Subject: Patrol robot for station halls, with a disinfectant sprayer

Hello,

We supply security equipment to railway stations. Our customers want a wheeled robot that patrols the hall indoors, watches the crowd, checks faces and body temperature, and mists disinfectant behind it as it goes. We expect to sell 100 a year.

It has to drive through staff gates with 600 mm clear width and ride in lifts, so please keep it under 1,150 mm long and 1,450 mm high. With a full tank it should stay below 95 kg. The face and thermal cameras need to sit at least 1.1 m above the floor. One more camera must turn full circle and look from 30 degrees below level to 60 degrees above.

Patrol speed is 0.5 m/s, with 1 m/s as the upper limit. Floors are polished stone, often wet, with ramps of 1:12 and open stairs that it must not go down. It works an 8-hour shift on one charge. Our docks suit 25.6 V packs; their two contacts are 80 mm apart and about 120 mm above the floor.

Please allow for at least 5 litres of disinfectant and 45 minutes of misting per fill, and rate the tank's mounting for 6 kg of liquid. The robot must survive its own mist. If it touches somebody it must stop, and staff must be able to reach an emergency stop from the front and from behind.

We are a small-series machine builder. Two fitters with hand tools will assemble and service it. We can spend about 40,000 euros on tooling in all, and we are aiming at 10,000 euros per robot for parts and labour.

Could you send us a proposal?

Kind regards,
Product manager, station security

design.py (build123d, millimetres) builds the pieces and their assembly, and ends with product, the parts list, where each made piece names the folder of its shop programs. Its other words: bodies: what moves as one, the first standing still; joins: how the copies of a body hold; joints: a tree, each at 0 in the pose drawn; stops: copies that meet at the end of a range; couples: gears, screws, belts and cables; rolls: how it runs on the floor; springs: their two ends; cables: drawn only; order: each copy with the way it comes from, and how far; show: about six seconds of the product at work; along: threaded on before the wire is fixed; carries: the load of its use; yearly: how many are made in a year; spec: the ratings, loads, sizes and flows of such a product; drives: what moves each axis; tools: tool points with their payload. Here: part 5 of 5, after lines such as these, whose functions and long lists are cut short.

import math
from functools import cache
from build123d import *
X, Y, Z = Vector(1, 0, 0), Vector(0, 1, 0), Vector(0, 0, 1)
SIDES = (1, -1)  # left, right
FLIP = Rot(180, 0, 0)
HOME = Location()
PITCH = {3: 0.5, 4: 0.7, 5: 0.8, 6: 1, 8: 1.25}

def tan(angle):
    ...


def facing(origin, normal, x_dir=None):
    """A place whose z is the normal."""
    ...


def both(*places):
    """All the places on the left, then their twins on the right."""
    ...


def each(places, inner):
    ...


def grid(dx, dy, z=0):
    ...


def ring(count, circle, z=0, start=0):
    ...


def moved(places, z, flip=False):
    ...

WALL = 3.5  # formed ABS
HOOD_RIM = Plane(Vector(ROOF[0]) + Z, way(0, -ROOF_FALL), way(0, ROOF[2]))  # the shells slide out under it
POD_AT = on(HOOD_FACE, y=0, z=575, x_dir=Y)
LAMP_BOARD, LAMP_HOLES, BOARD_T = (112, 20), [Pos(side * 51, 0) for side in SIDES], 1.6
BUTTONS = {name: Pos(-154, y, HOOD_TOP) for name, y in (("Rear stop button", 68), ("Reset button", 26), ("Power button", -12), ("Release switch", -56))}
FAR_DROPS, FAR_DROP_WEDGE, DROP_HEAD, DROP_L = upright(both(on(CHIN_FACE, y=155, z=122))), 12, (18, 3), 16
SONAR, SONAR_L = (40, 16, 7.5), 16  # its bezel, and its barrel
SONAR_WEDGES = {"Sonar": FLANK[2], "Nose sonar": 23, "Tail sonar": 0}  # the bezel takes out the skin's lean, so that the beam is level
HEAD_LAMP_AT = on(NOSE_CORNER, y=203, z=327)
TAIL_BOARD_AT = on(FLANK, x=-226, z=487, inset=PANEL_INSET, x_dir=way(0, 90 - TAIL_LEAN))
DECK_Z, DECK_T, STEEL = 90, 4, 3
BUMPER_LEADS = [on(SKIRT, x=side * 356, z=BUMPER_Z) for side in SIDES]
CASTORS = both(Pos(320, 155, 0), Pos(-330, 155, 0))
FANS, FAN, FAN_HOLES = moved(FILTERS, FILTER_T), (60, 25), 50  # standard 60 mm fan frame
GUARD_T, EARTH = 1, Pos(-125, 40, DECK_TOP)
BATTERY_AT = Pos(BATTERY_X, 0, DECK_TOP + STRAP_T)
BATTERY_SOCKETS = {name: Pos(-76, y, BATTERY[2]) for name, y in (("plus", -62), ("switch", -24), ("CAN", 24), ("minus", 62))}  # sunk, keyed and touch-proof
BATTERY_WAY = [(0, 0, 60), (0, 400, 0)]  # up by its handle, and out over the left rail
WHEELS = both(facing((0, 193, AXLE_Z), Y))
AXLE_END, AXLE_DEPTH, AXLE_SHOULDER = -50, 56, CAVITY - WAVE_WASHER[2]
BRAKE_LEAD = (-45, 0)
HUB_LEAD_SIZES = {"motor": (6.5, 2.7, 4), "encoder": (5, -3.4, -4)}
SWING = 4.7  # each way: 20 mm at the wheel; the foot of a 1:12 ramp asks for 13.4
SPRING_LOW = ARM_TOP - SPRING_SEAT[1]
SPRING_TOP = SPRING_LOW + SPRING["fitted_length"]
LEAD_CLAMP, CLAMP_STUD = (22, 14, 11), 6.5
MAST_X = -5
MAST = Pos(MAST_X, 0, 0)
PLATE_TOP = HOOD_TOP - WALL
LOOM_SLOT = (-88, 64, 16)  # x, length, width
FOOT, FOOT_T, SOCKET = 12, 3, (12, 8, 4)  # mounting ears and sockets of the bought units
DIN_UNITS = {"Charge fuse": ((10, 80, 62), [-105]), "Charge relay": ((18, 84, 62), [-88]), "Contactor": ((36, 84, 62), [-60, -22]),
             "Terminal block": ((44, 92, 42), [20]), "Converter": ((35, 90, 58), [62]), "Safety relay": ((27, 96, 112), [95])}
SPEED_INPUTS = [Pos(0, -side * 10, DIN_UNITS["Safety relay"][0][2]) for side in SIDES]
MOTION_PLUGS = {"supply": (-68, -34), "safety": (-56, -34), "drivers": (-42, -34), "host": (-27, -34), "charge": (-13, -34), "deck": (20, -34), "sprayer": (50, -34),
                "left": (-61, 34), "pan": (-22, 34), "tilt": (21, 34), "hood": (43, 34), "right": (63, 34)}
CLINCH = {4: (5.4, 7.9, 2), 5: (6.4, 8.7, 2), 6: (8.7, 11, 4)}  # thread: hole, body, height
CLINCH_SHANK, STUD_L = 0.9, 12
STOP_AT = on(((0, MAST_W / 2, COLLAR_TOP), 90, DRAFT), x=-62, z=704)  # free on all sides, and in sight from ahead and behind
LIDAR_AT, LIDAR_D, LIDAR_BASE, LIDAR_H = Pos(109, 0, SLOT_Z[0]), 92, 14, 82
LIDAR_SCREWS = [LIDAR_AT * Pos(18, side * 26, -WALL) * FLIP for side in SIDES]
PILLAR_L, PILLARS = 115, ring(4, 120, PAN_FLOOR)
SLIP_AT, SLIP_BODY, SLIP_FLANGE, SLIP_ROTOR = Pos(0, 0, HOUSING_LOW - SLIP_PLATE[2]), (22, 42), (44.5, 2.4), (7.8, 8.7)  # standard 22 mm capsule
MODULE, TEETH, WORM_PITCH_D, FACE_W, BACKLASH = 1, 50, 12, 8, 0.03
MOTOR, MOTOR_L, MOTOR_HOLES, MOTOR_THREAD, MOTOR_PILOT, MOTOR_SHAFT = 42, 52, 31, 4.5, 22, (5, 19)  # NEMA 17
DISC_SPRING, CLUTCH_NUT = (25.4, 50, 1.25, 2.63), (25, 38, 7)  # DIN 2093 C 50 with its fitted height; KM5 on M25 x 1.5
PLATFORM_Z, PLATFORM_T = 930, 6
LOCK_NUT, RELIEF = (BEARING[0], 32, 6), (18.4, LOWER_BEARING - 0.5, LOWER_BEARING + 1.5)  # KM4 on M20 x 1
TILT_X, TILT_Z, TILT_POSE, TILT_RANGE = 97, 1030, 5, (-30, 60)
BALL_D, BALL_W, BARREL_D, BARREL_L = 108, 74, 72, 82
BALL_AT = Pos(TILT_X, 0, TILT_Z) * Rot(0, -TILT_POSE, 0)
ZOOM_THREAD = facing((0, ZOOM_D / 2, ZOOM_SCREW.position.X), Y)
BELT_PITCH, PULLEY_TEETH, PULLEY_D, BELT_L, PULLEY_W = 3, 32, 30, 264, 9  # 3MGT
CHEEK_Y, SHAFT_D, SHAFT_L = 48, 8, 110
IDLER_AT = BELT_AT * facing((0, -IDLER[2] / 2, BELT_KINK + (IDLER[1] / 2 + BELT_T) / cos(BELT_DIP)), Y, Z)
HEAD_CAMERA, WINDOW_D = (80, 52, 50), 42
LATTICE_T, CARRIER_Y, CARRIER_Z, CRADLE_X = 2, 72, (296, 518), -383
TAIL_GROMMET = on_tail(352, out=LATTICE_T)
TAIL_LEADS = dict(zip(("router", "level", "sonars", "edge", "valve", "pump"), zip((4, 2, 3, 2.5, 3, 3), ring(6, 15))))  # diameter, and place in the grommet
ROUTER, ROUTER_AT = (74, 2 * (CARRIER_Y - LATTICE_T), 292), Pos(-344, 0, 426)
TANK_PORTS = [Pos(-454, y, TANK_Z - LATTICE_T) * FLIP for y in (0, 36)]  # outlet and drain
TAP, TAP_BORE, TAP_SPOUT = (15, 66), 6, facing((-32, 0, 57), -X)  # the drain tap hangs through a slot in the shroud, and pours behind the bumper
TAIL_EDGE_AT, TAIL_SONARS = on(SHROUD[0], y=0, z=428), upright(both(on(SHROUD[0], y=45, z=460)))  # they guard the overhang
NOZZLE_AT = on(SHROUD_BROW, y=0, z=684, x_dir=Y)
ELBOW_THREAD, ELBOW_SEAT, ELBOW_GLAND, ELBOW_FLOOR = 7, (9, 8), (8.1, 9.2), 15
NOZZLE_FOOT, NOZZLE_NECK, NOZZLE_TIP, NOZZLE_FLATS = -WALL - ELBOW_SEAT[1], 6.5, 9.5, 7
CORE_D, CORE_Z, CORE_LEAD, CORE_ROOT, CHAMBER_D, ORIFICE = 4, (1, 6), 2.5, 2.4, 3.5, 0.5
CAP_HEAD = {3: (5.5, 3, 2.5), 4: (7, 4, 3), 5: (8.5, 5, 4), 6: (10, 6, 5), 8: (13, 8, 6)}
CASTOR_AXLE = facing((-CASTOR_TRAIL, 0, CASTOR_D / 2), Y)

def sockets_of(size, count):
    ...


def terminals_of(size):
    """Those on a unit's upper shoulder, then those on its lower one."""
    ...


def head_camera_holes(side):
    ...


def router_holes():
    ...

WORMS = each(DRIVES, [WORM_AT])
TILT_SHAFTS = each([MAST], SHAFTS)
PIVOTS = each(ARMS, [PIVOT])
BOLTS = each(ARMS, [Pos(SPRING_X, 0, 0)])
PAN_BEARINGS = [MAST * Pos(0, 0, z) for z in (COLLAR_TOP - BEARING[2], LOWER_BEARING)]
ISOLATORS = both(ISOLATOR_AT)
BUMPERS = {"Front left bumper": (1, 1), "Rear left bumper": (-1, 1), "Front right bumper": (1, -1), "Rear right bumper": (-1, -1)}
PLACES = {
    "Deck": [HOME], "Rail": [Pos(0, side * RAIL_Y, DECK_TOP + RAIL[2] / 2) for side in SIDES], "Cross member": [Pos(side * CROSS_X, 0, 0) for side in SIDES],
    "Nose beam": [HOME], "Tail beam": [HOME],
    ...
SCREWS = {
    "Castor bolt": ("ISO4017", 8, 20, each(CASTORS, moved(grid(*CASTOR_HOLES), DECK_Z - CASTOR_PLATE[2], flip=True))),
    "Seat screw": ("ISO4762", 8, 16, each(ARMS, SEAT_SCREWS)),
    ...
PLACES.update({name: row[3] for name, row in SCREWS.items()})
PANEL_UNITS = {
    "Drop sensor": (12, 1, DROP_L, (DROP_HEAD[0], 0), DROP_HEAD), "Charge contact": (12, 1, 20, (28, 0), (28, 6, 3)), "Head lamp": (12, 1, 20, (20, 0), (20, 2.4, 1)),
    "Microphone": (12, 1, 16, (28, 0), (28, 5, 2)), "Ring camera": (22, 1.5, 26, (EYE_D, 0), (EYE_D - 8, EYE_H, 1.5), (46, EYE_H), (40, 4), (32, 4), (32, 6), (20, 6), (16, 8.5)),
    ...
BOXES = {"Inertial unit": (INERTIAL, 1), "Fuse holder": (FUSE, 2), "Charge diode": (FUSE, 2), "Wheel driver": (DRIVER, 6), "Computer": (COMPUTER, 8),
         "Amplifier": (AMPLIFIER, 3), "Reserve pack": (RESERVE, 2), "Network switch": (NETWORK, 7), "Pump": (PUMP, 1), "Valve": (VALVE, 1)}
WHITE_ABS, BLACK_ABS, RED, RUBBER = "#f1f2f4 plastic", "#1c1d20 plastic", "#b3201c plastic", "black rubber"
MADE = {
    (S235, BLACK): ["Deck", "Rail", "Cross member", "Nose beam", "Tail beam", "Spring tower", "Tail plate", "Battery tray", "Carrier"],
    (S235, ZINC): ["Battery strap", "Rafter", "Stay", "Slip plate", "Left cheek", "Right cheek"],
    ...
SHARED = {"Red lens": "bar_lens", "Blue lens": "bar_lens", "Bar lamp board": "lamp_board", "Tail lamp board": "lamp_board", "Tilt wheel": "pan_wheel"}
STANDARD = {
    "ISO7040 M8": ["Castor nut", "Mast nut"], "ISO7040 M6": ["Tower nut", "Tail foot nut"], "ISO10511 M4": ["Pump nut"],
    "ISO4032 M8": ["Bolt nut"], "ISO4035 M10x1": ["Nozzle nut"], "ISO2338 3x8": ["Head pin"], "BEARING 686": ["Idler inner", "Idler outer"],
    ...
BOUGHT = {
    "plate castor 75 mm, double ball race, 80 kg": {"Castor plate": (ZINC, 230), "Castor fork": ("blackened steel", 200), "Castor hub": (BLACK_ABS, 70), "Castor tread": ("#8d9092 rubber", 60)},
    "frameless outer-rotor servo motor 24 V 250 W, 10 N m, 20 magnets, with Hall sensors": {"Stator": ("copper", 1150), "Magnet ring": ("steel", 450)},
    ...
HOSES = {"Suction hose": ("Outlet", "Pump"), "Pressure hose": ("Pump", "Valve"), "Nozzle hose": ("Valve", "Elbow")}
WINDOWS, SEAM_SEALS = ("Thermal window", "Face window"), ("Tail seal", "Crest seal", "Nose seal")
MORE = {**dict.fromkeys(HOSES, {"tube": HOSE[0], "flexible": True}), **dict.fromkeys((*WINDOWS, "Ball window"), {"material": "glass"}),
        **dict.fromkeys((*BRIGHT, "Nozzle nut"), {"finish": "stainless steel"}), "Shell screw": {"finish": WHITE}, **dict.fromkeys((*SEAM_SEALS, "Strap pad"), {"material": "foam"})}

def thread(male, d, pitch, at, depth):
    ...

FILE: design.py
def tapped(places, d, depth):
    return [thread(False, d, PITCH[d], at, depth) for at in places]


THREADS = {
    **{name: [thread(True, d, pitch, HOME, length)] for name, (d, pitch, length, *_) in PANEL_UNITS.items()},
    **{name: [thread(False, 22, 1.5, FLIP, 4)] for name in ("Tail nut", "Button nut", "Stop button nut", "Ring camera nut")},
    **dict.fromkeys(SONAR_WEDGES, [thread(True, 12, 1, HOME, SONAR_L)]), "Well nut": tapped([Pos(0, 0, -6)], 5, 9.5), "Zoom camera": tapped([ZOOM_THREAD], 3, 8),
    "Far drop sensor": [thread(True, 12, 1, HOME, DROP_L)], "Clutch nut": [thread(False, CLUTCH_NUT[0], 1.5, HOME, CLUTCH_NUT[2])],
    "Pillar": [thread(True, 4, PITCH[4], HOME, 5), *tapped([Pos(0, 0, PILLAR_L)], 4, 10)], "Droop nut": tapped([FLIP], 8, 9.4),
    "Elbow": [thread(False, 10, 1, HOME, ELBOW_THREAD)], "Lock nut": [thread(False, LOCK_NUT[0], 1, HOME, LOCK_NUT[2])],
    "Shroud nut": tapped([Pos(0, 0, CLINCH[4][2])], 4, CLINCH[4][2] + CLINCH_SHANK), "Stud": [thread(True, 4, PITCH[4], Pos(0, 0, STUD_L), STUD_L - LATTICE_T)],
    "Stepper": tapped(grid(MOTOR_HOLES, MOTOR_HOLES), 3, MOTOR_THREAD),
    **dict.fromkeys(("Pulley", "Plain pulley"), tapped([facing((PULLEY_D / 2, 0, 0), X)], 4, (PULLEY_D - SHAFT_D) / 2)),
    "Lidar base": tapped([LIDAR_AT.inverse() * at for at in moved(LIDAR_SCREWS, -WALL)], 5, 10),
    "Thermal camera": tapped(head_camera_holes(1), 4, 9), "Face camera": tapped(head_camera_holes(-1), 4, 9),
    "Router": tapped(router_holes(), 4, 8),
}
PIECES = {
    **{name: {"folder": SHARED.get(name, name.lower().replace(" ", "_")), "material": material, "finish": finish} for (material, finish), names in MADE.items() for name in names},
    **{name: {"bought": standard, **MORE.get(name, {})} for standard, names in STANDARD.items() for name in names},
    **{name: {"bought": f"{standard} {'' if standard == 'TAPPING' else 'M'}{d}x{length}", **MORE.get(name, {})} for name, (standard, d, length, _) in SCREWS.items()},
    **{name: {"bought": unit, "finish": finish, "grams": grams, **({"threads": THREADS[name]} if name in THREADS else {}), **MORE.get(name, {})}
       for unit, parts in BOUGHT.items() for name, (finish, grams) in parts.items()},
}


def copies(*names, share=(0, 1)):
    """The copies of these pieces, or the k-th of n equal shares of each."""
    k, n = share
    return [f"{name}-{i + 1}" for name in names for i in range(k * len(PLACES[name]) // n, (k + 1) * len(PLACES[name]) // n)]


def place_of(copy):
    name, _, number = copy.rpartition("-")
    return PLACES[name][int(number) - 1]


def axis_of(at):
    return [round(v, 6) + 0.0 for v in Plane(at).z_dir]


def paired(first, second, how):
    """Joins between the copies of two pieces, shared out evenly."""
    a, b = copies(first), copies(second)
    count = max(len(a), len(b))
    return [[a[k * len(a) // count], b[k * len(b) // count], how] for k in range(count)]


def put(names, come, travel=None):
    name = names[0].rpartition("-")[0]
    travel = travel or (SCREWS[name][2] + 3 if name in SCREWS else TRAVEL.get(name, 250))
    return [{"put": names, "from": [round(v, 6) + 0.0 for v in Vector(come)], "travel": travel}]


def led(names, *moves):
    """A step whose way, from the place outward, has several straight moves."""
    return [{"put": names, "path": [[round(v, 3) + 0.0 for v in move] for move in moves]}]


def fit(*names, share=(0, 1), sign=1):
    """Steps that bring these pieces in, each along its own z."""
    steps = []
    for name in names:
        ways = {}
        for copy in copies(name, share=share):
            ways.setdefault(tuple(axis_of(place_of(copy))), []).append(copy)
        steps += [step for come, same in ways.items() for step in put(same, Vector(come) * sign)]
    return steps


def bearing(name, number, sign=1):
    return put([f"{name} inner-{number}", f"{name} outer-{number}"], Vector(axis_of(place_of(f"{name} inner-{number}"))) * sign)


def group(name, come, *steps):
    return [{"group": name, "steps": sum(steps, [])}, *put([f"@{name}"], come)]


TRAVEL = {name: 25 for name in PLACES if name.endswith((" nut", " clip", "Stud", "Outlet", " plug", " bung", " clamp", "Cheek washer", "Head pin", "Eccentric", "Bushing"))}
SIDE_NAMES, CASTOR_NAMES = ("left", "right"), ("front left", "rear left", "front right", "rear right")
LEFT, RIGHT = (0, 2), (1, 2)
CLUTCH = ("Clutch lining-1", "Pan wheel-1", "Clutch lining-2", "Clutch plate-1", "Clutch spring-1", "Clutch spring-2", "Clutch nut-1")
TILT_CLUTCH = ("Clutch lining-3", "Tilt wheel-1", "Clutch lining-4", "Clutch plate-2", "Tilt clutch spring-1", "Tilt clutch spring-2", "Clutch nut-2")
DRIVE_FIXINGS = ("Drive screw", "Eccentric", "Eccentric screw")


def drive_module(k):
    side, out, n = (k, 2), Y * SIDES[k], k + 1
    wheel = [
        fit("Axle", "Stator", share=side), fit("Encoder head", share=side, sign=-1), put(copies("Brake", "Brake armature", share=side), out), fit("Stator screw", "Wave washer", share=side),
        group(f"{SIDE_NAMES[k]} drum", out, fit("Drum", share=side), bearing("Wheel bearing", 2 * n, -1), fit("Brake hub", "Magnet ring", share=side, sign=-1), fit("Hub screw", "Tyre", share=side)),
        group(f"{SIDE_NAMES[k]} cover", -out, fit("Wheel cover", "Lip seal", share=side), bearing("Wheel bearing", 2 * n - 1), fit("Encoder ring", "O-ring", share=side)),
        fit("Cover screw", "Axle bung", share=side),
    ]
    arm = group(f"{SIDE_NAMES[k]} arm", Z, fit("Swing arm", "Bush", share=side), fit("Pivot seat", share=side, sign=-1), fit("Pivot pin", share=side), put(copies("Pivot clip", share=side), -X))
    return group(f"{SIDE_NAMES[k]} drive", Z, *wheel, arm, fit("Saddle", share=side, sign=-1), fit("Saddle screw", share=side))


def shell(k):
    side, out, name = (k, 2), Y * SIDES[k], SIDE_NAMES[k].title()
    switch = put(["Isolator-1", "Isolator key-1"], axis_of(ISOLATORS[1])) if k else fit("Charge socket", "Socket cap")
    seals = [] if k else put(copies(*SEAM_SEALS), -Y)
    return group(f"{SIDE_NAMES[k]} side", out, put([f"{name} shell-1"], out), put([f"{name} panel-1"], -out), seals,
                 put([f"{name} tail lens-1"], axis_of(both(TAIL_BOARD_AT)[k])), put([f"{name} head lens-1"], axis_of(both(HEAD_LAMP_AT)[k])),
                 fit("Flash", "Nose strip", "Valance", share=side, sign=SIDES[k]), *(put([f"{edge}-1"], (end, y, 0)) for edge, (end, y) in BUMPERS.items() if y == SIDES[k]),
                 fit("Tail lamp board", share=side, sign=-1), switch, fit("Tail lamp screw", "Tail nut", "Sonar", "Nose sonar", "Sonar nut", "Head lamp", "Head lamp nut", share=side),
                 fit("Drop sensor", share=(2 + k, 4)), fit("Drop sensor nut", share=(4 + k, 6)))


def worm_drive(k):
    side, along = (k, 2), Vector(axis_of(WORMS[k]))
    motor = group(f"worm motor {k + 1}", -along, put(copies("Stepper", "Stepper rotor", share=side), along), fit("Thrust washer", "Worm", "Worm set screw", share=side))
    return [fit("Worm bracket", share=side), bearing("Worm bearing", k + 1, -1), motor, fit("Motor screw", share=side)]


def head_half(k):
    side, out = (k, 2), Y * SIDES[k]
    return group(f"{SIDE_NAMES[k]} head", out, put([("Left head-1", "Right head-1")[k]], out), put([("Thermal camera-1", "Face camera-1")[k]], -out), fit("Head camera screw", share=side), fit(WINDOWS[k]))


def tilt_frame():
    return group(
        "tilt frame", Z, put(["Left cheek-1"], Y), put(copies("Neck standoff")[::2], -Z, 20), bearing("Tilt bearing", 1, -1), bearing("Tilt bearing", 2, -1),
        fit("Home sensor", "Home sensor nut", share=RIGHT), fit("Cheek spacer", sign=-1), fit("Spacer washer", "Spacer screw", share=LEFT),
        group("cross shaft", -Y, fit("Tilt shaft", share=RIGHT), group("tilt clutch", Y, fit("Clutch hub"), *(put([copy], Y) for copy in TILT_CLUTCH)),
              fit("Wheel set screw"), fit("Pulley", sign=-1), fit("Pulley set screw", share=RIGHT)),
        group("tilt drive", -X, *worm_drive(1)), fit(*DRIVE_FIXINGS[:2], share=RIGHT),
        group("ball", -Y, fit("Camera ball", "Zoom camera", "Zoom screw", "Ball window"), fit("Home magnet", share=RIGHT, sign=-1), fit("Tilt shaft", share=LEFT), fit("Cross screw"),
              fit("Plain pulley", sign=-1), fit("Pulley set screw", share=LEFT)),
        [{"put": ["Belt-1"], "in_place": "wound"}],  # the endless belt is hung between the one pulley's flanges, and slid sideways onto the plain one
        group("right cheek", -Y, put(["Right cheek-1"], Y), put(copies("Neck standoff")[1::2], -Z, 20), bearing("Tilt bearing", 3, -1), bearing("Tilt bearing", 4, -1),
              fit("Idler post"), bearing("Idler", 1), fit("Idler washer", "Idler screw")),
        fit("Spacer washer", "Spacer screw", share=RIGHT), fit("Shaft washer"), *(put([copy], -Plane(place_of(copy)).x_dir, 12) for copy in copies("Shaft clip")),
        # With both shafts in both bearings, mesh and belt are set and locked from outside the right cheek.
        put(["Eccentric screw-2"], -Y, 110), fit("Stop screw"))


def upper_mast():
    """All that stands over the hood is built and run on the bench; it goes on and comes off as one."""
    return group(
        "upper mast", Z, fit("Pan housing"), bearing("Pan bearing", 1), fit("Bearing spacer", sign=-1), bearing("Pan bearing", 2, -1),
        group("spindle", Z, fit("Spindle"), *(put([copy], -Z) for copy in CLUTCH)),
        fit("Lock nut", "Sleeve", "Slip plate", sign=-1), fit("Slip plate screw"), put(["Slip ring-1", "Slip ring rotor-1"], -Z), fit("Slip ring screw"),
        group("collar", Z, fit("Collar"), put(["Lidar base-1", "Lidar-1"], X), fit("Lidar screw", "Stop button"), led(["Stop button nut-1"], Plane(STOP_AT).z_dir * -45, Z * 200),
              fit("Soffit"), group("visor", Z, fit("Visor", "Pan plate", "Visor screw"))),
        fit("Housing screw"), group("pan drive", Y, *worm_drive(0)), fit(*DRIVE_FIXINGS, share=LEFT), fit("Pillar"),
        group("shoulder", Z, fit("Shoulder", "Microphone", "Microphone nut"), fit("Home sensor", "Home sensor nut", share=LEFT)), fit("Shoulder screw"),
        group("platform", Z, fit("Platform"), fit("Home magnet", share=LEFT, sign=-1)), fit("Platform screw"), tilt_frame(), fit("Cheek washer", "Cheek screw"),
        put(["Front cover-1"], X), put(["Rear cover-1"], -X), fit("Column screw"), group("neck", Z, fit("Neck", "Head pin")), fit("Neck screw", "Cap screw"), head_half(1), head_half(0), fit("Head screw"),
        *(group(f"band {k + 1}", -Y * side, fit("Band", share=(k, 2)), fit("Ring camera", "Ring camera nut", share=(1 - k, 2))) for k, side in enumerate(SIDES)), fit("Band screw"))


ORDER = sum([
    fit("Deck", "Battery tray", "Rail", "Cross member", "Nose beam", "Tail beam"),
    *(put(copies("Castor plate", "Castor fork", "Castor hub", "Castor tread", share=(k, 4)), -Z) for k in range(4)), fit("Castor bolt", "Castor nut"),
    drive_module(0), drive_module(1), fit("Tie bar", sign=-1), fit("Tie bolt", "Seat screw", "Spring"),
    *(group(f"tower {k + 1}", Z, fit("Spring tower", "Lead clamp", "Spring bolt", "Bolt nut", share=(k, 2)), fit("Bump pad", share=(k, 2), sign=-1)) for k in range(2)),
    fit("Tower screw", "Tower nut", "Droop nut"),
    fit("Earth screw", "Fan filter", "Fan", "Fan guard", "Fan screw", "Speaker", "Inertial unit", "Amplifier", "Reserve pack", "Deck unit screw"),
    fit("Front post", "Rear post", "Post foot screw", "Fuse holder", "Charge diode", "Fuse screw"), put(["Rafter-1"], Y), put(["Rafter-2"], -Y), fit("Rafter screw"),
    group("power", -X, fit("Power tray"), fit("Standoff", sign=-1), fit("Motion board", "Board screw", "Wheel driver", "Driver screw"),
          group("rail", -X, fit("DIN rail"), *(put([copy], -Y) for copy in copies(*DIN_UNITS))), fit("Rail screw")),
    group("computer", X, fit("Computer tray", "Computer", "Network switch", "Computer screw")), fit("Tray screw"),
    group("tail", Z, fit("Tail plate", "Carrier nut", "Grommet"), put(["Tail gasket-1"], axis_of(TAIL_GROMMET))), fit("Tail foot screw", "Tail tab screw"),
    *(led([copy], Z * 70, Y * side * 300) for copy, side in zip(copies("Tail foot nut"), SIDES)),
    put(["Stay-1"], Y), put(["Stay-2"], -Y), fit("Stay screw"),
    group("mast", Z, fit("Top plate"), group("mast weldment", Z, fit("Mast foot", "Mast tube")), fit("Mast bolt", "Mast nut")), fit("Post head screw"),
    group("chin", -Z, fit("Chin", "Charge contact", "Contact nut", "Far drop sensor"), fit("Drop sensor", share=(0, 2)), *(fit("Drop sensor nut", share=(k, 3)) for k in range(2))), fit("Chin screw"),
    group("hood", Z, fit("Hood", "Screen", "Bar lamp board", "Red lens", "Blue lens", "Lens screw"), group("pod", axis_of(POD_AT), fit("Pod", "Depth camera")),
          fit("Pod screw", *BUTTONS, "Button nut"), put(["Hood seal-1"], -HOOD_RIM.z_dir)), fit("Hood screw"),
    upper_mast(), *(put([copy], axis_of(place_of(copy)), 150) for copy in copies("Tube screw")), fit("Visor plug"),
    group("carrier", axis_of(TAIL_GROMMET), fit("Carrier", "Cradle nut")), fit("Carrier screw", "Long aerial", "Short aerial", "Aerial nut", "Router", "Router screw"),
    group("cradle", -X, fit("Cradle"), fit("Stud", sign=-1), fit("Shroud nut"),
          group("pump and valve", -Z, fit("Pump"), put(["Pressure hose-1"], Y), put(["Valve-1"], Y)), fit("Pump nut")), fit("Cradle screw"),
    group("tank", Z, fit("Tank", "Bushing", "Well nut", "Filler cap", "Level sensor")), fit("Tank screw", "Outlet"), put(["Drain tap-1", "Drain plug-1"], -Z, 25),
    # The hoses are bent into place and pushed home while all is open, and the sprayer is tried for leaks before the shroud goes over its nozzle.
    [{"put": ["Suction hose-1", "Nozzle hose-1"], "in_place": "threaded"}],
    group("nozzle", -Plane(NOZZLE_AT).y_dir, fit("Elbow", "Nozzle seal"), group("jet", axis_of(NOZZLE_AT), fit("Nozzle"), fit("Swirl core", sign=-1))),
    group("shroud", axis_of(NOZZLE_AT), fit("Shroud", "Tail sonar", "Tail sonar nut"), put(["Tail bumper-1"], -X)), fit("Shroud screw", "Brow screw", "Nozzle nut"),
    # Battery and shells come last: four screws free a shell, and with both off, drives, boards and battery can be changed.
    led(["Battery-1"], *BATTERY_WAY), [{"group": "strap", "steps": fit("Battery strap") + fit("Strap pad", sign=-1)}], led(["@strap"], Z * 45, X * 400),
    *(led(copies("Strap screw", share=(k, 2)), Z * 20, Y * side * 300) for k, side in enumerate(SIDES)),
    shell(0), shell(1), fit("Sill screw", "Shell washer", "Shell screw"),
], [])

JOINS = [
    # MAG fillet welds on the chassis, a TIG fillet on the mast
    *paired("Rail", "Deck", "weld"), ["Battery tray-1", "Deck-1", "weld"], *([a, b, "weld"] for a in copies("Rail") for b in copies("Cross member", "Nose beam", "Tail beam")),
    ["Mast tube-1", "Mast foot-1", "weld"],
    *paired("Bush", "Swing arm", "press"), *paired("Bump pad", "Spring tower", "glue"), *paired("Strap pad", "Battery strap", "glue"),
    *paired("Tyre", "Drum", "glue"), *paired("Magnet ring", "Drum", "glue"), *paired("Encoder ring", "Wheel cover", "glue"), *paired("Encoder head", "Stator", "glue"),
    *paired("Lip seal", "Wheel cover", "press"),
    *([f"Wheel bearing outer-{2 * n - k}", f"{seat}-{n}", "press"] for n in (1, 2) for k, seat in enumerate(("Drum", "Wheel cover"))),
    *paired("Standoff", "Power tray", "press"), *([copy, "DIN rail-1", "clamp"] for copy in copies(*DIN_UNITS)), ["Grommet-1", "Tail plate-1", "snap"],
    *paired("Lead clamp", "Spring tower", "snap"), *paired("Axle bung", "Axle", "press"), *paired("Carrier nut", "Tail plate", "press"),
    *(join for n, side in ((1, "Left"), (2, "Right")) for join in (
        [f"{side} panel-1", f"{side} shell-1", "glue"], [f"{side} tail lens-1", f"{side} panel-1", "glue"], [f"Nose strip-{n}", f"{side} shell-1", "glue"],
        [f"{side} head lens-1", f"{side} shell-1", "glue"], [f"Flash-{n}", f"{side} shell-1", "glue"], [f"{WINDOWS[n - 1]}-1", f"{side} head-1", "glue"],
        *([f"{end} {side.lower()} bumper-1", f"{side} shell-1", "glue"] for end in ("Front", "Rear")), [f"Valance-{n}", f"{side} shell-1", "glue"], [f"{side} head-1", "Neck-1", "clamp"])),
    *([copy, "Left shell-1", "glue"] for copy in copies(*SEAM_SEALS)), ["Tail gasket-1", "Tail plate-1", "glue"], ["Hood seal-1", "Hood-1", "glue"],
    ["Socket cap-1", "Charge socket-1", "press"], *paired("Visor plug", "Visor", "snap"), ["Tail bumper-1", "Shroud-1", "glue"], ["Head pin-1", "Neck-1", "press"],
    ["Soffit-1", "Collar-1", "glue"], ["Visor-1", "Collar-1", "glue"], ["Soffit-1", "Visor-1", "glue"],
    *([copy, ("Left cheek-1", "Right cheek-1")[k % 2], "press"] for k, copy in enumerate(copies("Neck standoff"))),
    ["Screen-1", "Hood-1", "glue"], ["Depth camera-1", "Pod-1", "glue"], ["Ball window-1", "Zoom camera-1", "glue"],
    *paired("Pan bearing outer", "Pan housing", "press"), ["Sleeve-1", "Spindle-1", "press"], ["Slip ring rotor-1", "Sleeve-1", "press"],
    *paired("Worm bearing outer", "Worm bracket", "press"), *paired("Worm bearing inner", "Worm", "press"),
    *([copy, ("Left cheek-1", "Right cheek-1")[k // 2], "press"] for k, copy in enumerate(copies("Tilt bearing outer"))),
    ["Home magnet-1", "Platform-1", "glue"], ["Home magnet-2", "Camera ball-1", "glue"], ["Idler inner-1", "Idler post-1", "press"],
    *paired("Cradle nut", "Carrier", "press"), *paired("Stud", "Cradle", "press"), *paired("Shroud nut", "Cradle", "press"), ["Swirl core-1", "Nozzle-1", "press"],
    ["Filler cap-1", "Tank-1", "press"], *paired("Bushing", "Tank", "snap"), *paired("Well nut", "Tank", "snap"),
    *([f"{name}-1", bushing, "press"] for name, bushing in zip(("Outlet", "Drain tap", "Level sensor"), copies("Bushing"))),
    *([f"{hose}-1", f"{port}-1", "press"] for hose, ports in HOSES.items() for port in ports),  # held by the fitting's collet and sealed by its O-ring
]

BODIES = {
    "frame": ["Deck-1"],
    "arms": copies("Swing arm", "Bush", "Saddle", "Saddle screw", "Tie bar", "Tie bolt", "Axle", "Axle bung", "Stator", "Brake", "Stator screw", "Encoder head", "Wheel bearing inner", "Wave washer"),
    **{f"{name} wheel": copies("Drum", "Wheel cover", "Tyre", "Magnet ring", "Brake armature", "Brake hub", "Hub screw", "Cover screw", "Encoder ring", "Lip seal", "O-ring", "Wheel bearing outer", share=(k, 2))
       for k, name in enumerate(SIDE_NAMES)},
    **{f"{name} fork": copies("Castor fork", share=(k, 4)) for k, name in enumerate(CASTOR_NAMES)},
    **{f"{name} roller": copies("Castor hub", "Castor tread", share=(k, 4)) for k, name in enumerate(CASTOR_NAMES)},
    "pan": copies("Spindle", "Pan bearing inner", "Bearing spacer", "Lock nut", "Slip ring rotor", "Sleeve", "Platform", "Platform screw", "Left cheek", "Right cheek", "Cheek screw", "Tilt bearing outer",
                  "Cheek washer", "Cheek spacer", "Spacer washer", "Spacer screw", "Stop screw", "Belt", "Idler inner", "Idler post", "Idler screw", "Idler washer",
                  "Cap screw", "Front cover", "Rear cover", "Column screw", "Neck standoff", "Neck", "Neck screw", "Head pin",
                  "Left head", "Right head", "Head screw", "Thermal camera", "Face camera", "Head camera screw", *WINDOWS) + [*CLUTCH, "Home magnet-1"]
           + copies("Worm bracket", *DRIVE_FIXINGS, "Stepper", "Thrust washer", "Motor screw", "Worm bearing outer", "Home sensor", "Home sensor nut", share=RIGHT),
    "idler": copies("Idler outer"), "drain plug": copies("Drain plug"),
    "tilt": copies("Camera ball", "Cross screw", "Zoom camera", "Zoom screw", "Ball window", "Plain pulley") + copies("Tilt shaft", "Pulley set screw", "Shaft washer", share=LEFT)
            + ["Home magnet-2"] + copies("Tilt bearing inner")[::2] + copies("Shaft clip")[::2],
    "cross shaft": copies("Clutch hub", "Wheel set screw", "Pulley") + copies("Tilt shaft", "Pulley set screw", "Shaft washer", share=RIGHT)
                   + [*TILT_CLUTCH] + copies("Tilt bearing inner")[1::2] + copies("Shaft clip")[1::2],
    **{f"{name} worm": copies("Worm", "Stepper rotor", "Worm set screw", "Worm bearing inner", share=(k, 2)) for k, name in enumerate(("pan", "tilt"))},
}


def hinge(name, base, moves, at, axis=None, **more):
    return {"name": name, "type": "hinge", "on": base, "moves": moves, "at": list(at.position), "axis": list(axis) if axis else axis_of(at), **more}


JOINTS = [
    hinge("swing", "frame", "arms", PIVOTS[0], range=[-SWING, SWING]),  # both pins lie on this axis
    *(hinge(f"{name} wheel", "arms", f"{name} wheel", WHEELS[k], Y) for k, name in enumerate(SIDE_NAMES)),
    *(hinge(f"{name} swivel", "frame", f"{name} fork", CASTORS[k] * Pos(0, 0, DECK_Z - 7)) for k, name in enumerate(CASTOR_NAMES)),
    *(hinge(f"{name} roller", f"{name} fork", f"{name} roller", CASTORS[k] * CASTOR_AXLE) for k, name in enumerate(CASTOR_NAMES)),
    hinge("pan", "frame", "pan", PAN_BEARINGS[0], range=[-180, 180]),
    hinge("tilt", "pan", "tilt", TILT_SHAFTS[0], -Y, range=[limit - TILT_POSE for limit in TILT_RANGE]),
    hinge("cross shaft", "pan", "cross shaft", TILT_SHAFTS[1], -Y),
    hinge("pan worm", "frame", "pan worm", WORMS[0]), hinge("tilt worm", "pan", "tilt worm", WORMS[1]),
    hinge("idler", "pan", "idler", MAST * IDLER_AT), hinge("drain", "frame", "drain plug", TANK_PORTS[1] * Pos(0, 0, TAP[1])),
]

# ---------------------------------------------------------------- cables


def socket(name, number, copy=0, aside=0):
    return PLACES[name][copy] * sockets_of(*BOXES[name])[number] * Pos(aside, 0, -SOCKET[2])


def terminal(name, number, copy=0, aside=0):
    return PLACES[name][copy] * terminals_of(DIN_UNITS[name][0])[number] * Pos(aside, 0, -SOCKET[2])


def back(name, copy=0, aside=0):
    """The plug at the end of a unit's barrel."""
    return PLACES[name][copy] * Pos(aside, 0, -THREAD_LENGTH[name]) * FLIP


def plug(name, aside=0):
    return PLACES["Motion board"][0] * Pos(*MOTION_PLUGS[name]) * Pos(aside, 0, BOARD_T + HEADER)


def lamp(name, copy, aside=0):
    return PLACES[name][copy] * Pos(aside, 0, -HEADER) * FLIP


def face_of(name, copy, point, normal):
    return PLACES[name][copy] * facing(point, normal)


def bent(points, radius):
    """Points and directions along straight runs whose corners are rounded."""
    points = [Vector(p) for p in points]
    ways = [(b - a).normalized() for a, b in zip(points, points[1:])]
    stations = [(points[0], ways[0])]
    for corner, before, after in zip(points[1:], ways, ways[1:]):
        reach = radius * tan(before.get_angle(after) / 2)
        stations += [(corner - before * reach, before), (corner + after * reach, after)] if reach > 0.3 else [(corner, (before + after).normalized())]
    stations.append((points[-1], ways[-1]))
    return [station for station, after in zip(stations, [*stations[1:], None]) if not after or (after[0] - station[0]).length > 0.5]


def cable(d, finish, *stretches):
    """Each stretch is (body, points); between two of them the cable hangs free."""
    listed = lambda v, digits: [round(c, digits) + 0.0 for c in v]
    return {"d": d, "finish": finish, "through": [[body, listed(p, 2), listed(along, 3)] for body, points in stretches for p, along in bent(points, BEND * d)]}


def course(d, start, end, corners):
    lead = lambda at: (at * Pos(0, 0, BEND * d + SOCKET[2])).position
    return [start.position, lead(start), *corners, lead(end), end.position]


def run(d, finish, start, end, *corners, body="frame"):
    """From one terminal to another, square to both."""
    return cable(d, finish, (body, course(d, start, end, corners)))


def within(at, points):
    return [(at * Pos(p)).position for p in points]


def battery(name, aside=0):
    return BATTERY_AT * BATTERY_SOCKETS[name] * Pos(aside, 0, -SOCKET[2])


def clamped(k, lead):
    """Where a hub's lead leaves its clamp on the spring tower."""
    return facing((PLACES["Lead clamp"][k] * Pos(HUB_LEAD_SIZES[lead][2], 0, LEAD_CLAMP[2] / 2)).position + X * LEAD_CLAMP[1] / 2, -X)


def hub_run(k, lead, start, *corners):
    """From the clamp the lead arches down to the axle's end, and sweeps out of the bore to stator or read head."""
    (d, x, _), (end, z) = HUB_LEAD_SIZES[lead], HUB_LEAD_ENDS[lead]
    inside = within(WHEELS[k], [(x, 0, AXLE_END - 22.5), (x, 0, z), (end, 0, z)])
    return cable(d, RUBBER, ("frame", course(d, start, clamped(k, lead), corners)), ("arms", [inside[0] + Z * (BEND * d + 1), *inside]))


def tail_run(lead, finish, start, end, inside, outside=()):
    """Square through the lead's own hole in the tail's grommet."""
    d, at = TAIL_LEADS[lead]
    return run(d, finish, start, end, *inside, *within(TAIL_GROMMET * at, [(0, 0, -22), (0, 0, 10)]), *outside)


def in_slot(y):
    """Midway between the edges of the top plate's slot."""
    return (MAST * Pos(LOOM_SLOT[0], y, PLATE_TOP)).position


def speed_input(k):
    return PLACES["Safety relay"][0] * SPEED_INPUTS[k] * Pos(0, 0, -SOCKET[2])


def spindle_top(k):
    return MAST * ring(4, 8, PLATFORM_Z + 3)[k]


def pan_run(k, end, *corners, beyond=()):
    """From the slip ring's rotor, up the spindle."""
    return cable(3, GREY, ("pan", [(MAST * SLIP_AT * ring(4, 4.3, SLIP_ROTOR[1])[k]).position, *course(3, spindle_top(k), end, corners)[1:]]), *beyond)


BEND, HEADER = 3.2, 7  # least radius in diameters; height of a board's socket
BLUE, GREY, YELLOW, GREEN = "#24508c plastic", "grey plastic", "#e8c520 plastic", "#3c9a40 plastic"
THREAD_LENGTH = {"Far drop sensor": DROP_L, **dict.fromkeys(SONAR_WEDGES, SONAR_L), **{name: unit[2] for name, unit in PANEL_UNITS.items()}}
HUB_LEAD_ENDS = {"motor": (50, 11.5), "encoder": (-27, 11)}
BRAKE_RUN = [(-39, 0, 9), (*BRAKE_LEAD, 9), (*BRAKE_LEAD, 21), (-43, 0, 28)]
BALL_LOOP = facing((MAST_X + 16, -22, TILT_Z + 38), -X)
BALL_RUN = ("tilt", within(MAST * BALL_AT, [(-BALL_D / 2, -6, 13), (20, -6, 13)]))
STEPPER_PLUG, SONAR_LEADS = ((0, -MOTOR / 2, 8 - MOTOR_L), -Y), [((side * 6, 0, 3 - SONAR_L), X * side) for side in SIDES]
SLIP_PLUGS = each([MAST * SLIP_AT], moved(ring(4, 13), -SLIP_BODY[1], flip=True))

# Rails
#   25.6 V, 40 A: battery, fuse beside it, isolator, terminal block; 6 mm2 cores; minus is bonded to the deck.
#     By a two-core lead the power button works the battery's own switch, which warns the computer over CAN and then cuts every rail.
#     Unplugged, the battery's sockets are dead.
#   25.6 V, 8 A, charging: socket and dock pass a 10 A fuse to the terminal block, so the isolator cuts them too. A diode keeps the socket's pins dead.
#     The dock's plus passes the charge relay, which the motion board closes only while it measures a charger on the contacts; the battery reports the current over CAN.
#   25.6 V, 30 A peak, drives: two contactors in series, then both wheel drivers; 4 mm2 cores.
#   25.6 V, 1 A, brake release: from the reserve pack, which the block keeps charged, through the key switch to both brakes: half an hour of pushing
#     with the battery flat or out. The switch's other contact keeps the contactors open, and nothing else frees a brake.
#   25.6 V, 1 A, sound: from the block to the amplifier, which gives each speaker 8.9 V and 1.1 A.
#   25.6 V, 4 A: motion board, and 1 A for the safety relay. The board makes 5 V and 3.3 V; its rail for steppers, pump and valve passes a contact of the safety relay.
#   12 V, 8 A: converter to computer, switch and fans. The switch feeds lidar, router and the three mast cameras over their Ethernet cables.
# Every cable ends in a keyed plug or a screw terminal, and is tied to the frame; the four ring cameras share one loom, and the looms of each shell,
#   each half of the band, the pan head and the sprayer have an in-line plug where they part
# Drivers and inputs
#   hub motors: wheel drivers, three 1.5 mm2 phases through the axle; encoders, Hall sensors and brakes: the same drivers, by the twelve-core lead beside it
#   pan and tilt steppers, their encoders and home sensors: motion board; the tilt's pass the slip ring
#   both stop buttons: the safety relay's two latching channels; it drops both contactors, and the brakes close until the reset button is pressed
#   five safety edges: its self-clearing inputs; they stop the drives likewise, and while one is pressed the robot may only creep away from it
#   wheel encoders: its speed monitor, by a lead each from the drivers' sixth sockets, which are wired pin to pin to their encoder sockets. It trips over 1 m/s,
#     0.5 on a slope and 0.05 in reverse; when the wheels differ by over 0.077; and unless lidar, sonars and drop sensors report a clear way, over 0.1 ahead
#   sonars: RS-485 from the motion board, one chain a side and one at the tail; drop sensors, level and home sensors: its inputs, through dividers; inertial unit: its I2C
#   red bars, blue bars, head lamps, tail lamps, pump, valve, charge relay: one of its switches each
#   screen, depth camera, ring cameras, microphone: computer; speakers: amplifier, on the computer's line output
#   CAN links battery, computer, motion board, wheel drivers and safety relay
CABLES = [
    # battery and drives
    run(5, RED, battery("plus"), socket("Fuse holder", 1), (115, -107, 304)),
    run(5, RED, socket("Fuse holder", 0), back("Isolator", 0, 6), (74, -142, 225)),
    run(5, RED, back("Isolator", 0, -6), terminal("Terminal block", 11), (-219, -107, 327)),
    run(5, RUBBER, battery("minus"), terminal("Terminal block", 10), (92, 45, 305), (-122, 19, 207)),
    run(4, RED, terminal("Terminal block", 4), terminal("Contactor", 1, 1), (-153, 3, 403)),
    run(4, RED, terminal("Contactor", 6, 1), terminal("Contactor", 7)),
    run(4, RED, terminal("Contactor", 4), socket("Wheel driver", 0, 0, 3)),
    run(4, RED, terminal("Contactor", 5), socket("Wheel driver", 0, 1, -3)),
    run(4, RUBBER, terminal("Terminal block", 8), socket("Wheel driver", 0, 0, -3), (-150, 90, 256)),
    run(4, RUBBER, terminal("Terminal block", 9), socket("Wheel driver", 0, 1, 3), (-139, -27, 311)),
    hub_run(0, "motor", socket("Wheel driver", 1), (-150, 126, 236)),
    hub_run(1, "motor", socket("Wheel driver", 1, 1), (-147, -103, 245)),
    hub_run(0, "encoder", socket("Wheel driver", 2), (-134, 119, 177)),
    hub_run(1, "encoder", socket("Wheel driver", 2, 1), (-134, -113, 163)),
    *(cable(1.5, RUBBER, ("arms", within(at, BRAKE_RUN))) for at in WHEELS),
    # charging and supplies
    run(3, GREEN, terminal("Terminal block", 13), EARTH * Pos(0, 0, CAP_HEAD[4][1])),
    run(3, RED, terminal("Charge fuse", 1), terminal("Terminal block", 5), (-178, 90, 340), (-178, 0, 390)),
    run(3, RED, back("Charge socket", 0, 4), socket("Charge diode", 0), (-130, 150, 270), (-90, 150, 272)),
    run(3, RED, socket("Charge diode", 1), terminal("Charge fuse", 0, 0, -1.6), (-90, 148, 385), (-151, 148, 398)),
    run(3, RUBBER, back("Charge socket", 0, -4), terminal("Terminal block", 12), (-343, 57, 334)),
    run(3, RED, back("Charge contact"), terminal("Charge relay", 2), (385, 113, 139), (101, 117, 140), (73, 120, 188), (-132, 120, 222)),
    run(3, RED, terminal("Charge relay", 1), terminal("Charge fuse", 0, 0, 1.6)),
    run(3, RUBBER, back("Charge contact", 1), terminal("Terminal block", 14), (385, -113, 139), (128, -113, 140), (85, -107, 160), (-139, -99, 229)),
    run(3, GREY, plug("charge"), terminal("Charge relay", 0)),
    run(4, RUBBER, terminal("Terminal block", 0), plug("supply"), (-139, 14, 421)),
    run(4, RUBBER, terminal("Terminal block", 7), terminal("Converter", 5), (-149, -47, 398)),
    run(3, RUBBER, terminal("Terminal block", 3), terminal("Safety relay", 3), (-185, -70, 400)),
    run(4, RUBBER, terminal("Converter", 0), socket("Computer", 0), (-151, -76, 419), (-125, -144, 419), (150, -106, 399)),
    run(3, RUBBER, terminal("Converter", 2), socket("Network switch", 0), (-112, -45, 535), (49, -45, 513)),
    run(2.5, RUBBER, terminal("Converter", 8), face_of("Fan", 1, (FAN[0] / 2, 22, 18), X)),
    run(2.5, RUBBER, face_of("Fan", 1, (FAN[0] / 2, 27, 18), X), face_of("Fan", 0, (FAN[0] / 2, 22, 18), X)),
    # stop circuit
    run(3, YELLOW, terminal("Safety relay", 0), back("Rear stop button", 0, -4)),
    run(3, YELLOW, back("Rear stop button", 0, 4), back("Stop button", 0, -4), (-99, 15, 606)),
    run(3, YELLOW, back("Stop button", 0, 4), terminal("Safety relay", 1), (-111, -71, 586), (-122, -79, 423), (-184, -79, 422)),
    run(2.5, YELLOW, terminal("Safety relay", 2, 0, 1.5), back("Reset button", 0, 4), (-150, -70, 525)),
    run(2.5, YELLOW, terminal("Safety relay", 2, 0, -1.5), back("Reset button", 0, -4)),
    run(3, YELLOW, terminal("Safety relay", 4), plug("safety"), (-185, -82, 407)),
    run(3, YELLOW, terminal("Safety relay", 5), back("Release switch", 0, -6), (-176, -74, 546)),
    run(4, RUBBER, terminal("Terminal block", 1), socket("Reserve pack", 1), (-235, -30, 380)),  # two cores; the brakes' return is the drivers' minus
    run(3, RED, socket("Reserve pack", 0), back("Release switch"), (-235, -45, 420), (-165, -35, 530), (-165, -35, 565)),
    run(3, RED, back("Release switch", 0, 6), socket("Wheel driver", 4, 1, 3), (-144, -124, 458), (-144, -124, 310)),
    run(3, RED, socket("Wheel driver", 4, 1, -3), socket("Wheel driver", 4), (-137, -24, 270)),
    run(3, YELLOW, terminal("Safety relay", 6), terminal("Contactor", 3, 1)),

    run(3, YELLOW, terminal("Contactor", 2, 1), terminal("Contactor", 2)),
    run(2.5, YELLOW, terminal("Safety relay", 8, 0, -1.5), both(*BUMPER_LEADS)[0] * FLIP, (-186, -85, 300), (-95, 85, 150), (304, 130, 150)),
    run(2.5, YELLOW, terminal("Safety relay", 11, 0, -1.5), both(*BUMPER_LEADS)[1] * FLIP, (-334, -92, 336), (-356, 202, 299)),
    run(2.5, YELLOW, terminal("Safety relay", 8, 0, 1.5), both(*BUMPER_LEADS)[2] * FLIP, (-167, -213, 325), (220, -243, 218)),
    run(2.5, YELLOW, terminal("Safety relay", 11, 0, 1.5), both(*BUMPER_LEADS)[3] * FLIP, (-206, -214, 329)),
    tail_run("edge", YELLOW, terminal("Safety relay", 9), TAIL_EDGE_AT * FLIP, [(-230, -80, 325)], [(-380, 24, 345), (-454, 20, 349)]),
    run(3, YELLOW, socket("Wheel driver", 5), speed_input(0), (-228, -70, 290)),
    run(3, YELLOW, socket("Wheel driver", 5, 1), speed_input(1), (-228, -115, 290)),
    # CAN and Ethernet
    run(3, GREY, battery("CAN"), socket("Computer", 7), (132, 36, 306)),
    run(4, GREY, socket("Wheel driver", 3, 1, 3), terminal("Safety relay", 7), (-188, -89, 307)),
    run(3, GREY, plug("host"), socket("Computer", 1), (-109, -39, 534), (148, -47, 494)),
    run(3, GREY, plug("drivers"), socket("Wheel driver", 3, 0, -3), (-177, 45, 391)),
    run(3, GREY, socket("Wheel driver", 3, 0, 3), socket("Wheel driver", 3, 1, -3), (-145, -54, 248)),
    run(4, BLUE, socket("Network switch", 1), socket("Computer", 2), (61, -12, 503), (147, -12, 503)),
    tail_run("router", BLUE, socket("Network switch", 2), face_of("Router", 0, (-20, 0, 0), -Z), [(-80, 26, 539), (-125, 26, 539), (-230, 0, 400)]),
    run(3.5, BLUE, socket("Network switch", 3), face_of("Lidar base", 0, (-LIDAR_D / 2, 0, 8), -X), (58, 44, 484), (122, 26, 644), (47, 8, 649)),
    run(3.5, BLUE, socket("Network switch", 4), SLIP_PLUGS[0], (48, 27, 544)),
    run(3.5, BLUE, socket("Network switch", 5), SLIP_PLUGS[1], (53, 49, 512)),
    run(3.5, BLUE, socket("Network switch", 6), SLIP_PLUGS[3], (44, 11, 573)),
    run(2.5, RUBBER, face_of("Router", 0, (ROUTER[0] / 2, 36, 96), X), back("Long aerial")),
    run(2.5, RUBBER, face_of("Router", 0, (ROUTER[0] / 2, -36, 96), X), back("Short aerial")),
    # mast
    run(5, GREY, plug("tilt"), SLIP_PLUGS[2], (-116, -19, 624), (-26, -5, 624)),
    run(4, GREY, plug("pan", -4), face_of("Stepper", 0, *STEPPER_PLUG), (-129, 24, 551), in_slot(-4), (-73, -25, 680), (-73, -26, 856)),
    run(2, GREY, plug("pan", 7), back("Home sensor"), (-123, 7, 512), (-96, 7, 540), in_slot(3), (-68, -39, 804)),
    run(4, RUBBER, socket("Computer", 6), back("Ring camera", 2, 4), (149, 45, 490), (-88, 45, 544), in_slot(14), (-85, -29, 808)),
    run(3, RUBBER, back("Ring camera", 2, -4), back("Ring camera", 3, -4)),
    run(3, RUBBER, back("Ring camera", 3, 4), back("Ring camera", 0, -4)),
    run(3, RUBBER, back("Ring camera", 0, 4), back("Ring camera", 1, 4)),
    run(2.5, RUBBER, socket("Computer", 5), back("Microphone"), (139, 25, 623), (120, 23, 640), (50, -41, 647), (-71, -44, 807)),
    pan_run(2, face_of("Stepper", 1, *STEPPER_PLUG), (2, -22, 945), (-23, -25, 947)),
    run(2, GREY, face_of("Stepper", 1, (8, *STEPPER_PLUG[0][1:]), -Y), back("Home sensor", 1), (0, 3, 972), (0, 52, 997), body="pan"),
    pan_run(1, face_of("Thermal camera", 0, (-HEAD_CAMERA[0] / 2, -12, 25), -X), (-5, -28, 937), (-27, -20, 1212), (-55, 20, 1238)),
    pan_run(3, face_of("Face camera", 0, (-HEAD_CAMERA[0] / 2, 12, 25), -X), (17, -4, 947), (17, -4, 1255), (-58, -4, 1255)),
    pan_run(0, BALL_LOOP, beyond=[BALL_RUN]),
    # hood
    run(4, RUBBER, socket("Computer", 3, 0, -3), face_of("Screen", 0, (0, 0, -12), -Z)),
    run(3, RUBBER, socket("Computer", 3, 0, 3), face_of("Depth camera", 0, (0, 0, -15), -Z), (156, -6, 477)),
    run(3, RUBBER, battery("switch"), back("Power button"), (58, -40, 308), (56, -40, 623)),
    run(2.5, RUBBER, plug("hood", -3), lamp("Bar lamp board", 2, -1.6), (-125, -42, 516), (-72, -42, 554)),
    run(2.5, RUBBER, lamp("Bar lamp board", 2, 1.6), lamp("Bar lamp board", 0)),
    run(2.5, RUBBER, plug("hood", 3), lamp("Bar lamp board", 3, -1.6), (-118, -45, 537), (-25, -46, 537)),
    run(2.5, RUBBER, lamp("Bar lamp board", 3, 1.6), lamp("Bar lamp board", 1)),
    # flanks
    run(3, GREY, plug("left", -5), back("Sonar", 0, -2.5), (-121, 172, 496), (136, 210, 359)),
    run(3, GREY, back("Sonar", 0, 2.5), back("Sonar", 1, -2.5)),
    run(3, GREY, back("Sonar", 1, 2.5), back("Nose sonar", 0, -2.5)),
    run(3, GREY, back("Nose sonar", 0, 2.5), back("Nose sonar", 1, -2.5), (385, 180, 244)),
    run(2.5, RUBBER, plug("left", 2.5), back("Head lamp"), (-120, 195, 407), (305, 199, 388)),
    run(2.5, RUBBER, plug("left", 7.5), lamp("Tail lamp board", 0), (-131, 160, 484)),
    run(3, GREY, plug("right", -5), back("Sonar", 2, -2.5), (-122, -172, 497), (143, -211, 354)),
    run(3, GREY, back("Sonar", 2, 2.5), back("Sonar", 3, -2.5)),
    run(3, GREY, back("Sonar", 3, 2.5), back("Nose sonar", 2, -2.5)),
    run(3, GREY, back("Nose sonar", 2, 2.5), back("Nose sonar", 3, -2.5)),
    run(2.5, RUBBER, plug("right", 2.5), back("Head lamp", 1), (-121, -183, 439), (300, -206, 380)),
    run(2.5, RUBBER, plug("right", 7.5), lamp("Tail lamp board", 1), (-130, -160, 515)),
    # deck
    run(3, GREY, plug("deck", -10), socket("Inertial unit", 0), (-149, -13, 390), (-141, -13, 255)),
    run(2.5, GREY, plug("deck", -6), back("Far drop sensor"), (-159, -14, 387), (-123, 72, 154)),
    run(2.5, GREY, plug("deck", -3), back("Drop sensor"), (-114, 121, 425), (-106, 124, 217), (15, 124, 208), (102, 117, 137), (330, 117, 137)),
    run(2.5, GREY, plug("deck"), back("Drop sensor", 2), (-111, 117, 409), (-111, 116, 144), (-357, 117, 141)),
    run(2.5, GREY, plug("deck", 3), back("Drop sensor", 3), (-113, -120, 416), (-113, -121, 140), (-358, -121, 140)),
    run(2.5, GREY, plug("deck", 6), back("Far drop sensor", 1), (-110, -114, 444), (-111, -119, 214), (-12, -119, 214), (158, -118, 137)),
    run(2.5, GREY, plug("deck", 9), back("Drop sensor", 1), (-130, -112, 420), (-115, -123, 220), (26, -123, 196), (104, -121, 135), (344, -121, 134)),
    # sound
    run(3, RUBBER, terminal("Terminal block", 15), socket("Amplifier", 0), (-235, 10, 300)),
    run(3, RUBBER, socket("Computer", 4), socket("Amplifier", 1), (156, 10, 330), (60, 10, 320), (-60, 30, 170), (-235, 42, 165)),
    *(run(2.5, RUBBER, socket("Amplifier", 2, 0, 3 * side), face_of("Speaker", k, (0, 0, 32), Z), (-258, 58 + 6 * side, 156), (-262, 120 * side, 156)) for k, side in enumerate(SIDES)),
    # sprayer
    tail_run("pump", RUBBER, plug("sprayer", -6), socket("Pump", 0), [(-200, -20, 425)], [(-374, -22, 337)]),
    tail_run("valve", RUBBER, plug("sprayer"), socket("Valve", 0), [(-200, -26, 425)]),
    tail_run("level", RUBBER, plug("sprayer", 6), face_of("Level sensor", 0, (8, 0, 2), X), [(-200, -32, 425)], [(-354, -95, 372)]),
    tail_run("sonars", GREY, plug("sprayer", 10), face_of("Tail sonar", 1, *SONAR_LEADS[0]), [(-200, -38, 425)], [(-386, -77, 354), (-453, -76, 354), (-527, -68, 410)]),
    run(3, GREY, face_of("Tail sonar", 1, *SONAR_LEADS[1]), face_of("Tail sonar", 0, *SONAR_LEADS[0])),
]

product = {
    "name": "Station patrol robot with disinfectant sprayer",
    "yearly": 100,
    "pieces": PIECES, "bodies": BODIES, "joins": JOINS, "joints": JOINTS, "cables": CABLES, "order": ORDER,
    "stops": [stop for n in (1, 2) for stop in (
        {"joint": "swing", "at": SWING, "between": [f"Swing arm-{n}", f"Bump pad-{n}"]},
        {"joint": "swing", "at": -SWING, "between": [f"Swing arm-{n}", f"Droop nut-{n}"]})],
    "springs": [{"copy": f"Spring-{n}", "from": ["arms", list(at.position + Z * SPRING_LOW)], "to": ["frame", list(at.position + Z * SPRING_TOP)]} for n, at in enumerate(BOLTS, 1)],
    "couples": [
        {"follows": "pan worm", "drive": "pan", "ratio": TEETH, "between": ["Worm-1", "Pan wheel-1"]},
        {"follows": "cross shaft", "drive": "tilt", "between": ["Pulley-1", "Plain pulley-1"], "belt": "Belt-1"},
        {"follows": "tilt worm", "drive": "cross shaft", "ratio": TEETH, "between": ["Worm-2", "Tilt wheel-1"]},
    ],
    "drives": [
        *({"joint": f"{name} wheel", "by": [f"Stator-{n}", f"Magnet ring-{n}"], "rated": 10, "peak": 25, "speed": 570, "brake": True} for n, name in enumerate(SIDE_NAMES, 1)),
        {"joint": "pan", "by": ["Stepper-1", "Stepper rotor-1"], "rated": 2, "peak": 5, "speed": 60},
        {"joint": "tilt", "by": ["Stepper-2", "Stepper rotor-2"], "rated": 1.5, "peak": 2.5, "speed": 30},  # the driver's current is set under what the clutch holds
    ],
    "rolls": {"along": [1, 0, 0], "wheels": [*([f"{name} wheel", f"Tyre-{n}"] for n, name in enumerate(SIDE_NAMES, 1)),
                                             *([f"{name} roller", f"Castor tread-{n}"] for n, name in enumerate(CASTOR_NAMES, 1))]},
    "tools": [{"on": "Cradle-1", "at": [-450, 0, 540], "payload_kg": 6}],  # a full tank
    "carries": [{"on": ["Cradle-1"], "newtons": 70}],
    "show": [
        {"move": {"roll": 600}, "seconds": 1.6}, {"light": True, "seconds": 0.2},
        {"move": {"pan": -110, "tilt": 45}, "seconds": 1.4}, {"move": {"pan": 100, "tilt": -30}, "seconds": 1.8},
        {"move": {"roll": 1100, "pan": 0, "tilt": 0}, "seconds": 1.5},
    ],
    # On patrol it takes 139 W in the mean: 12 V units 79 and their converter 9, lamps 8, boards, relays and contactors 9, steppers 3, held brakes 6,
    # drives 21, sprayer 2, amplifier 2. Eight hours need 1110 of the battery's 1280 Wh.
    "spec": {"size": [1016, 536, 1300], "grams": 73000, "volts": 25.6, "run_hours": 8,
             "flows": [{"of": "water", "bar": 3, "in": list(moved(TANK_PORTS, -6)[0].position), "out": list(moved([NOZZLE_AT], NOZZLE_TIP - 1)[0].position), "bore": ORIFICE},
                       {"of": "water", "bar": 0.03, "in": list(moved(TANK_PORTS, -6)[1].position), "out": list(moved([TANK_PORTS[1] * TAP_SPOUT], -2)[0].position),
                        "open": {"drain": 90}, "shut": {"drain": 0}, "bore": TAP_BORE - 1}]},
}
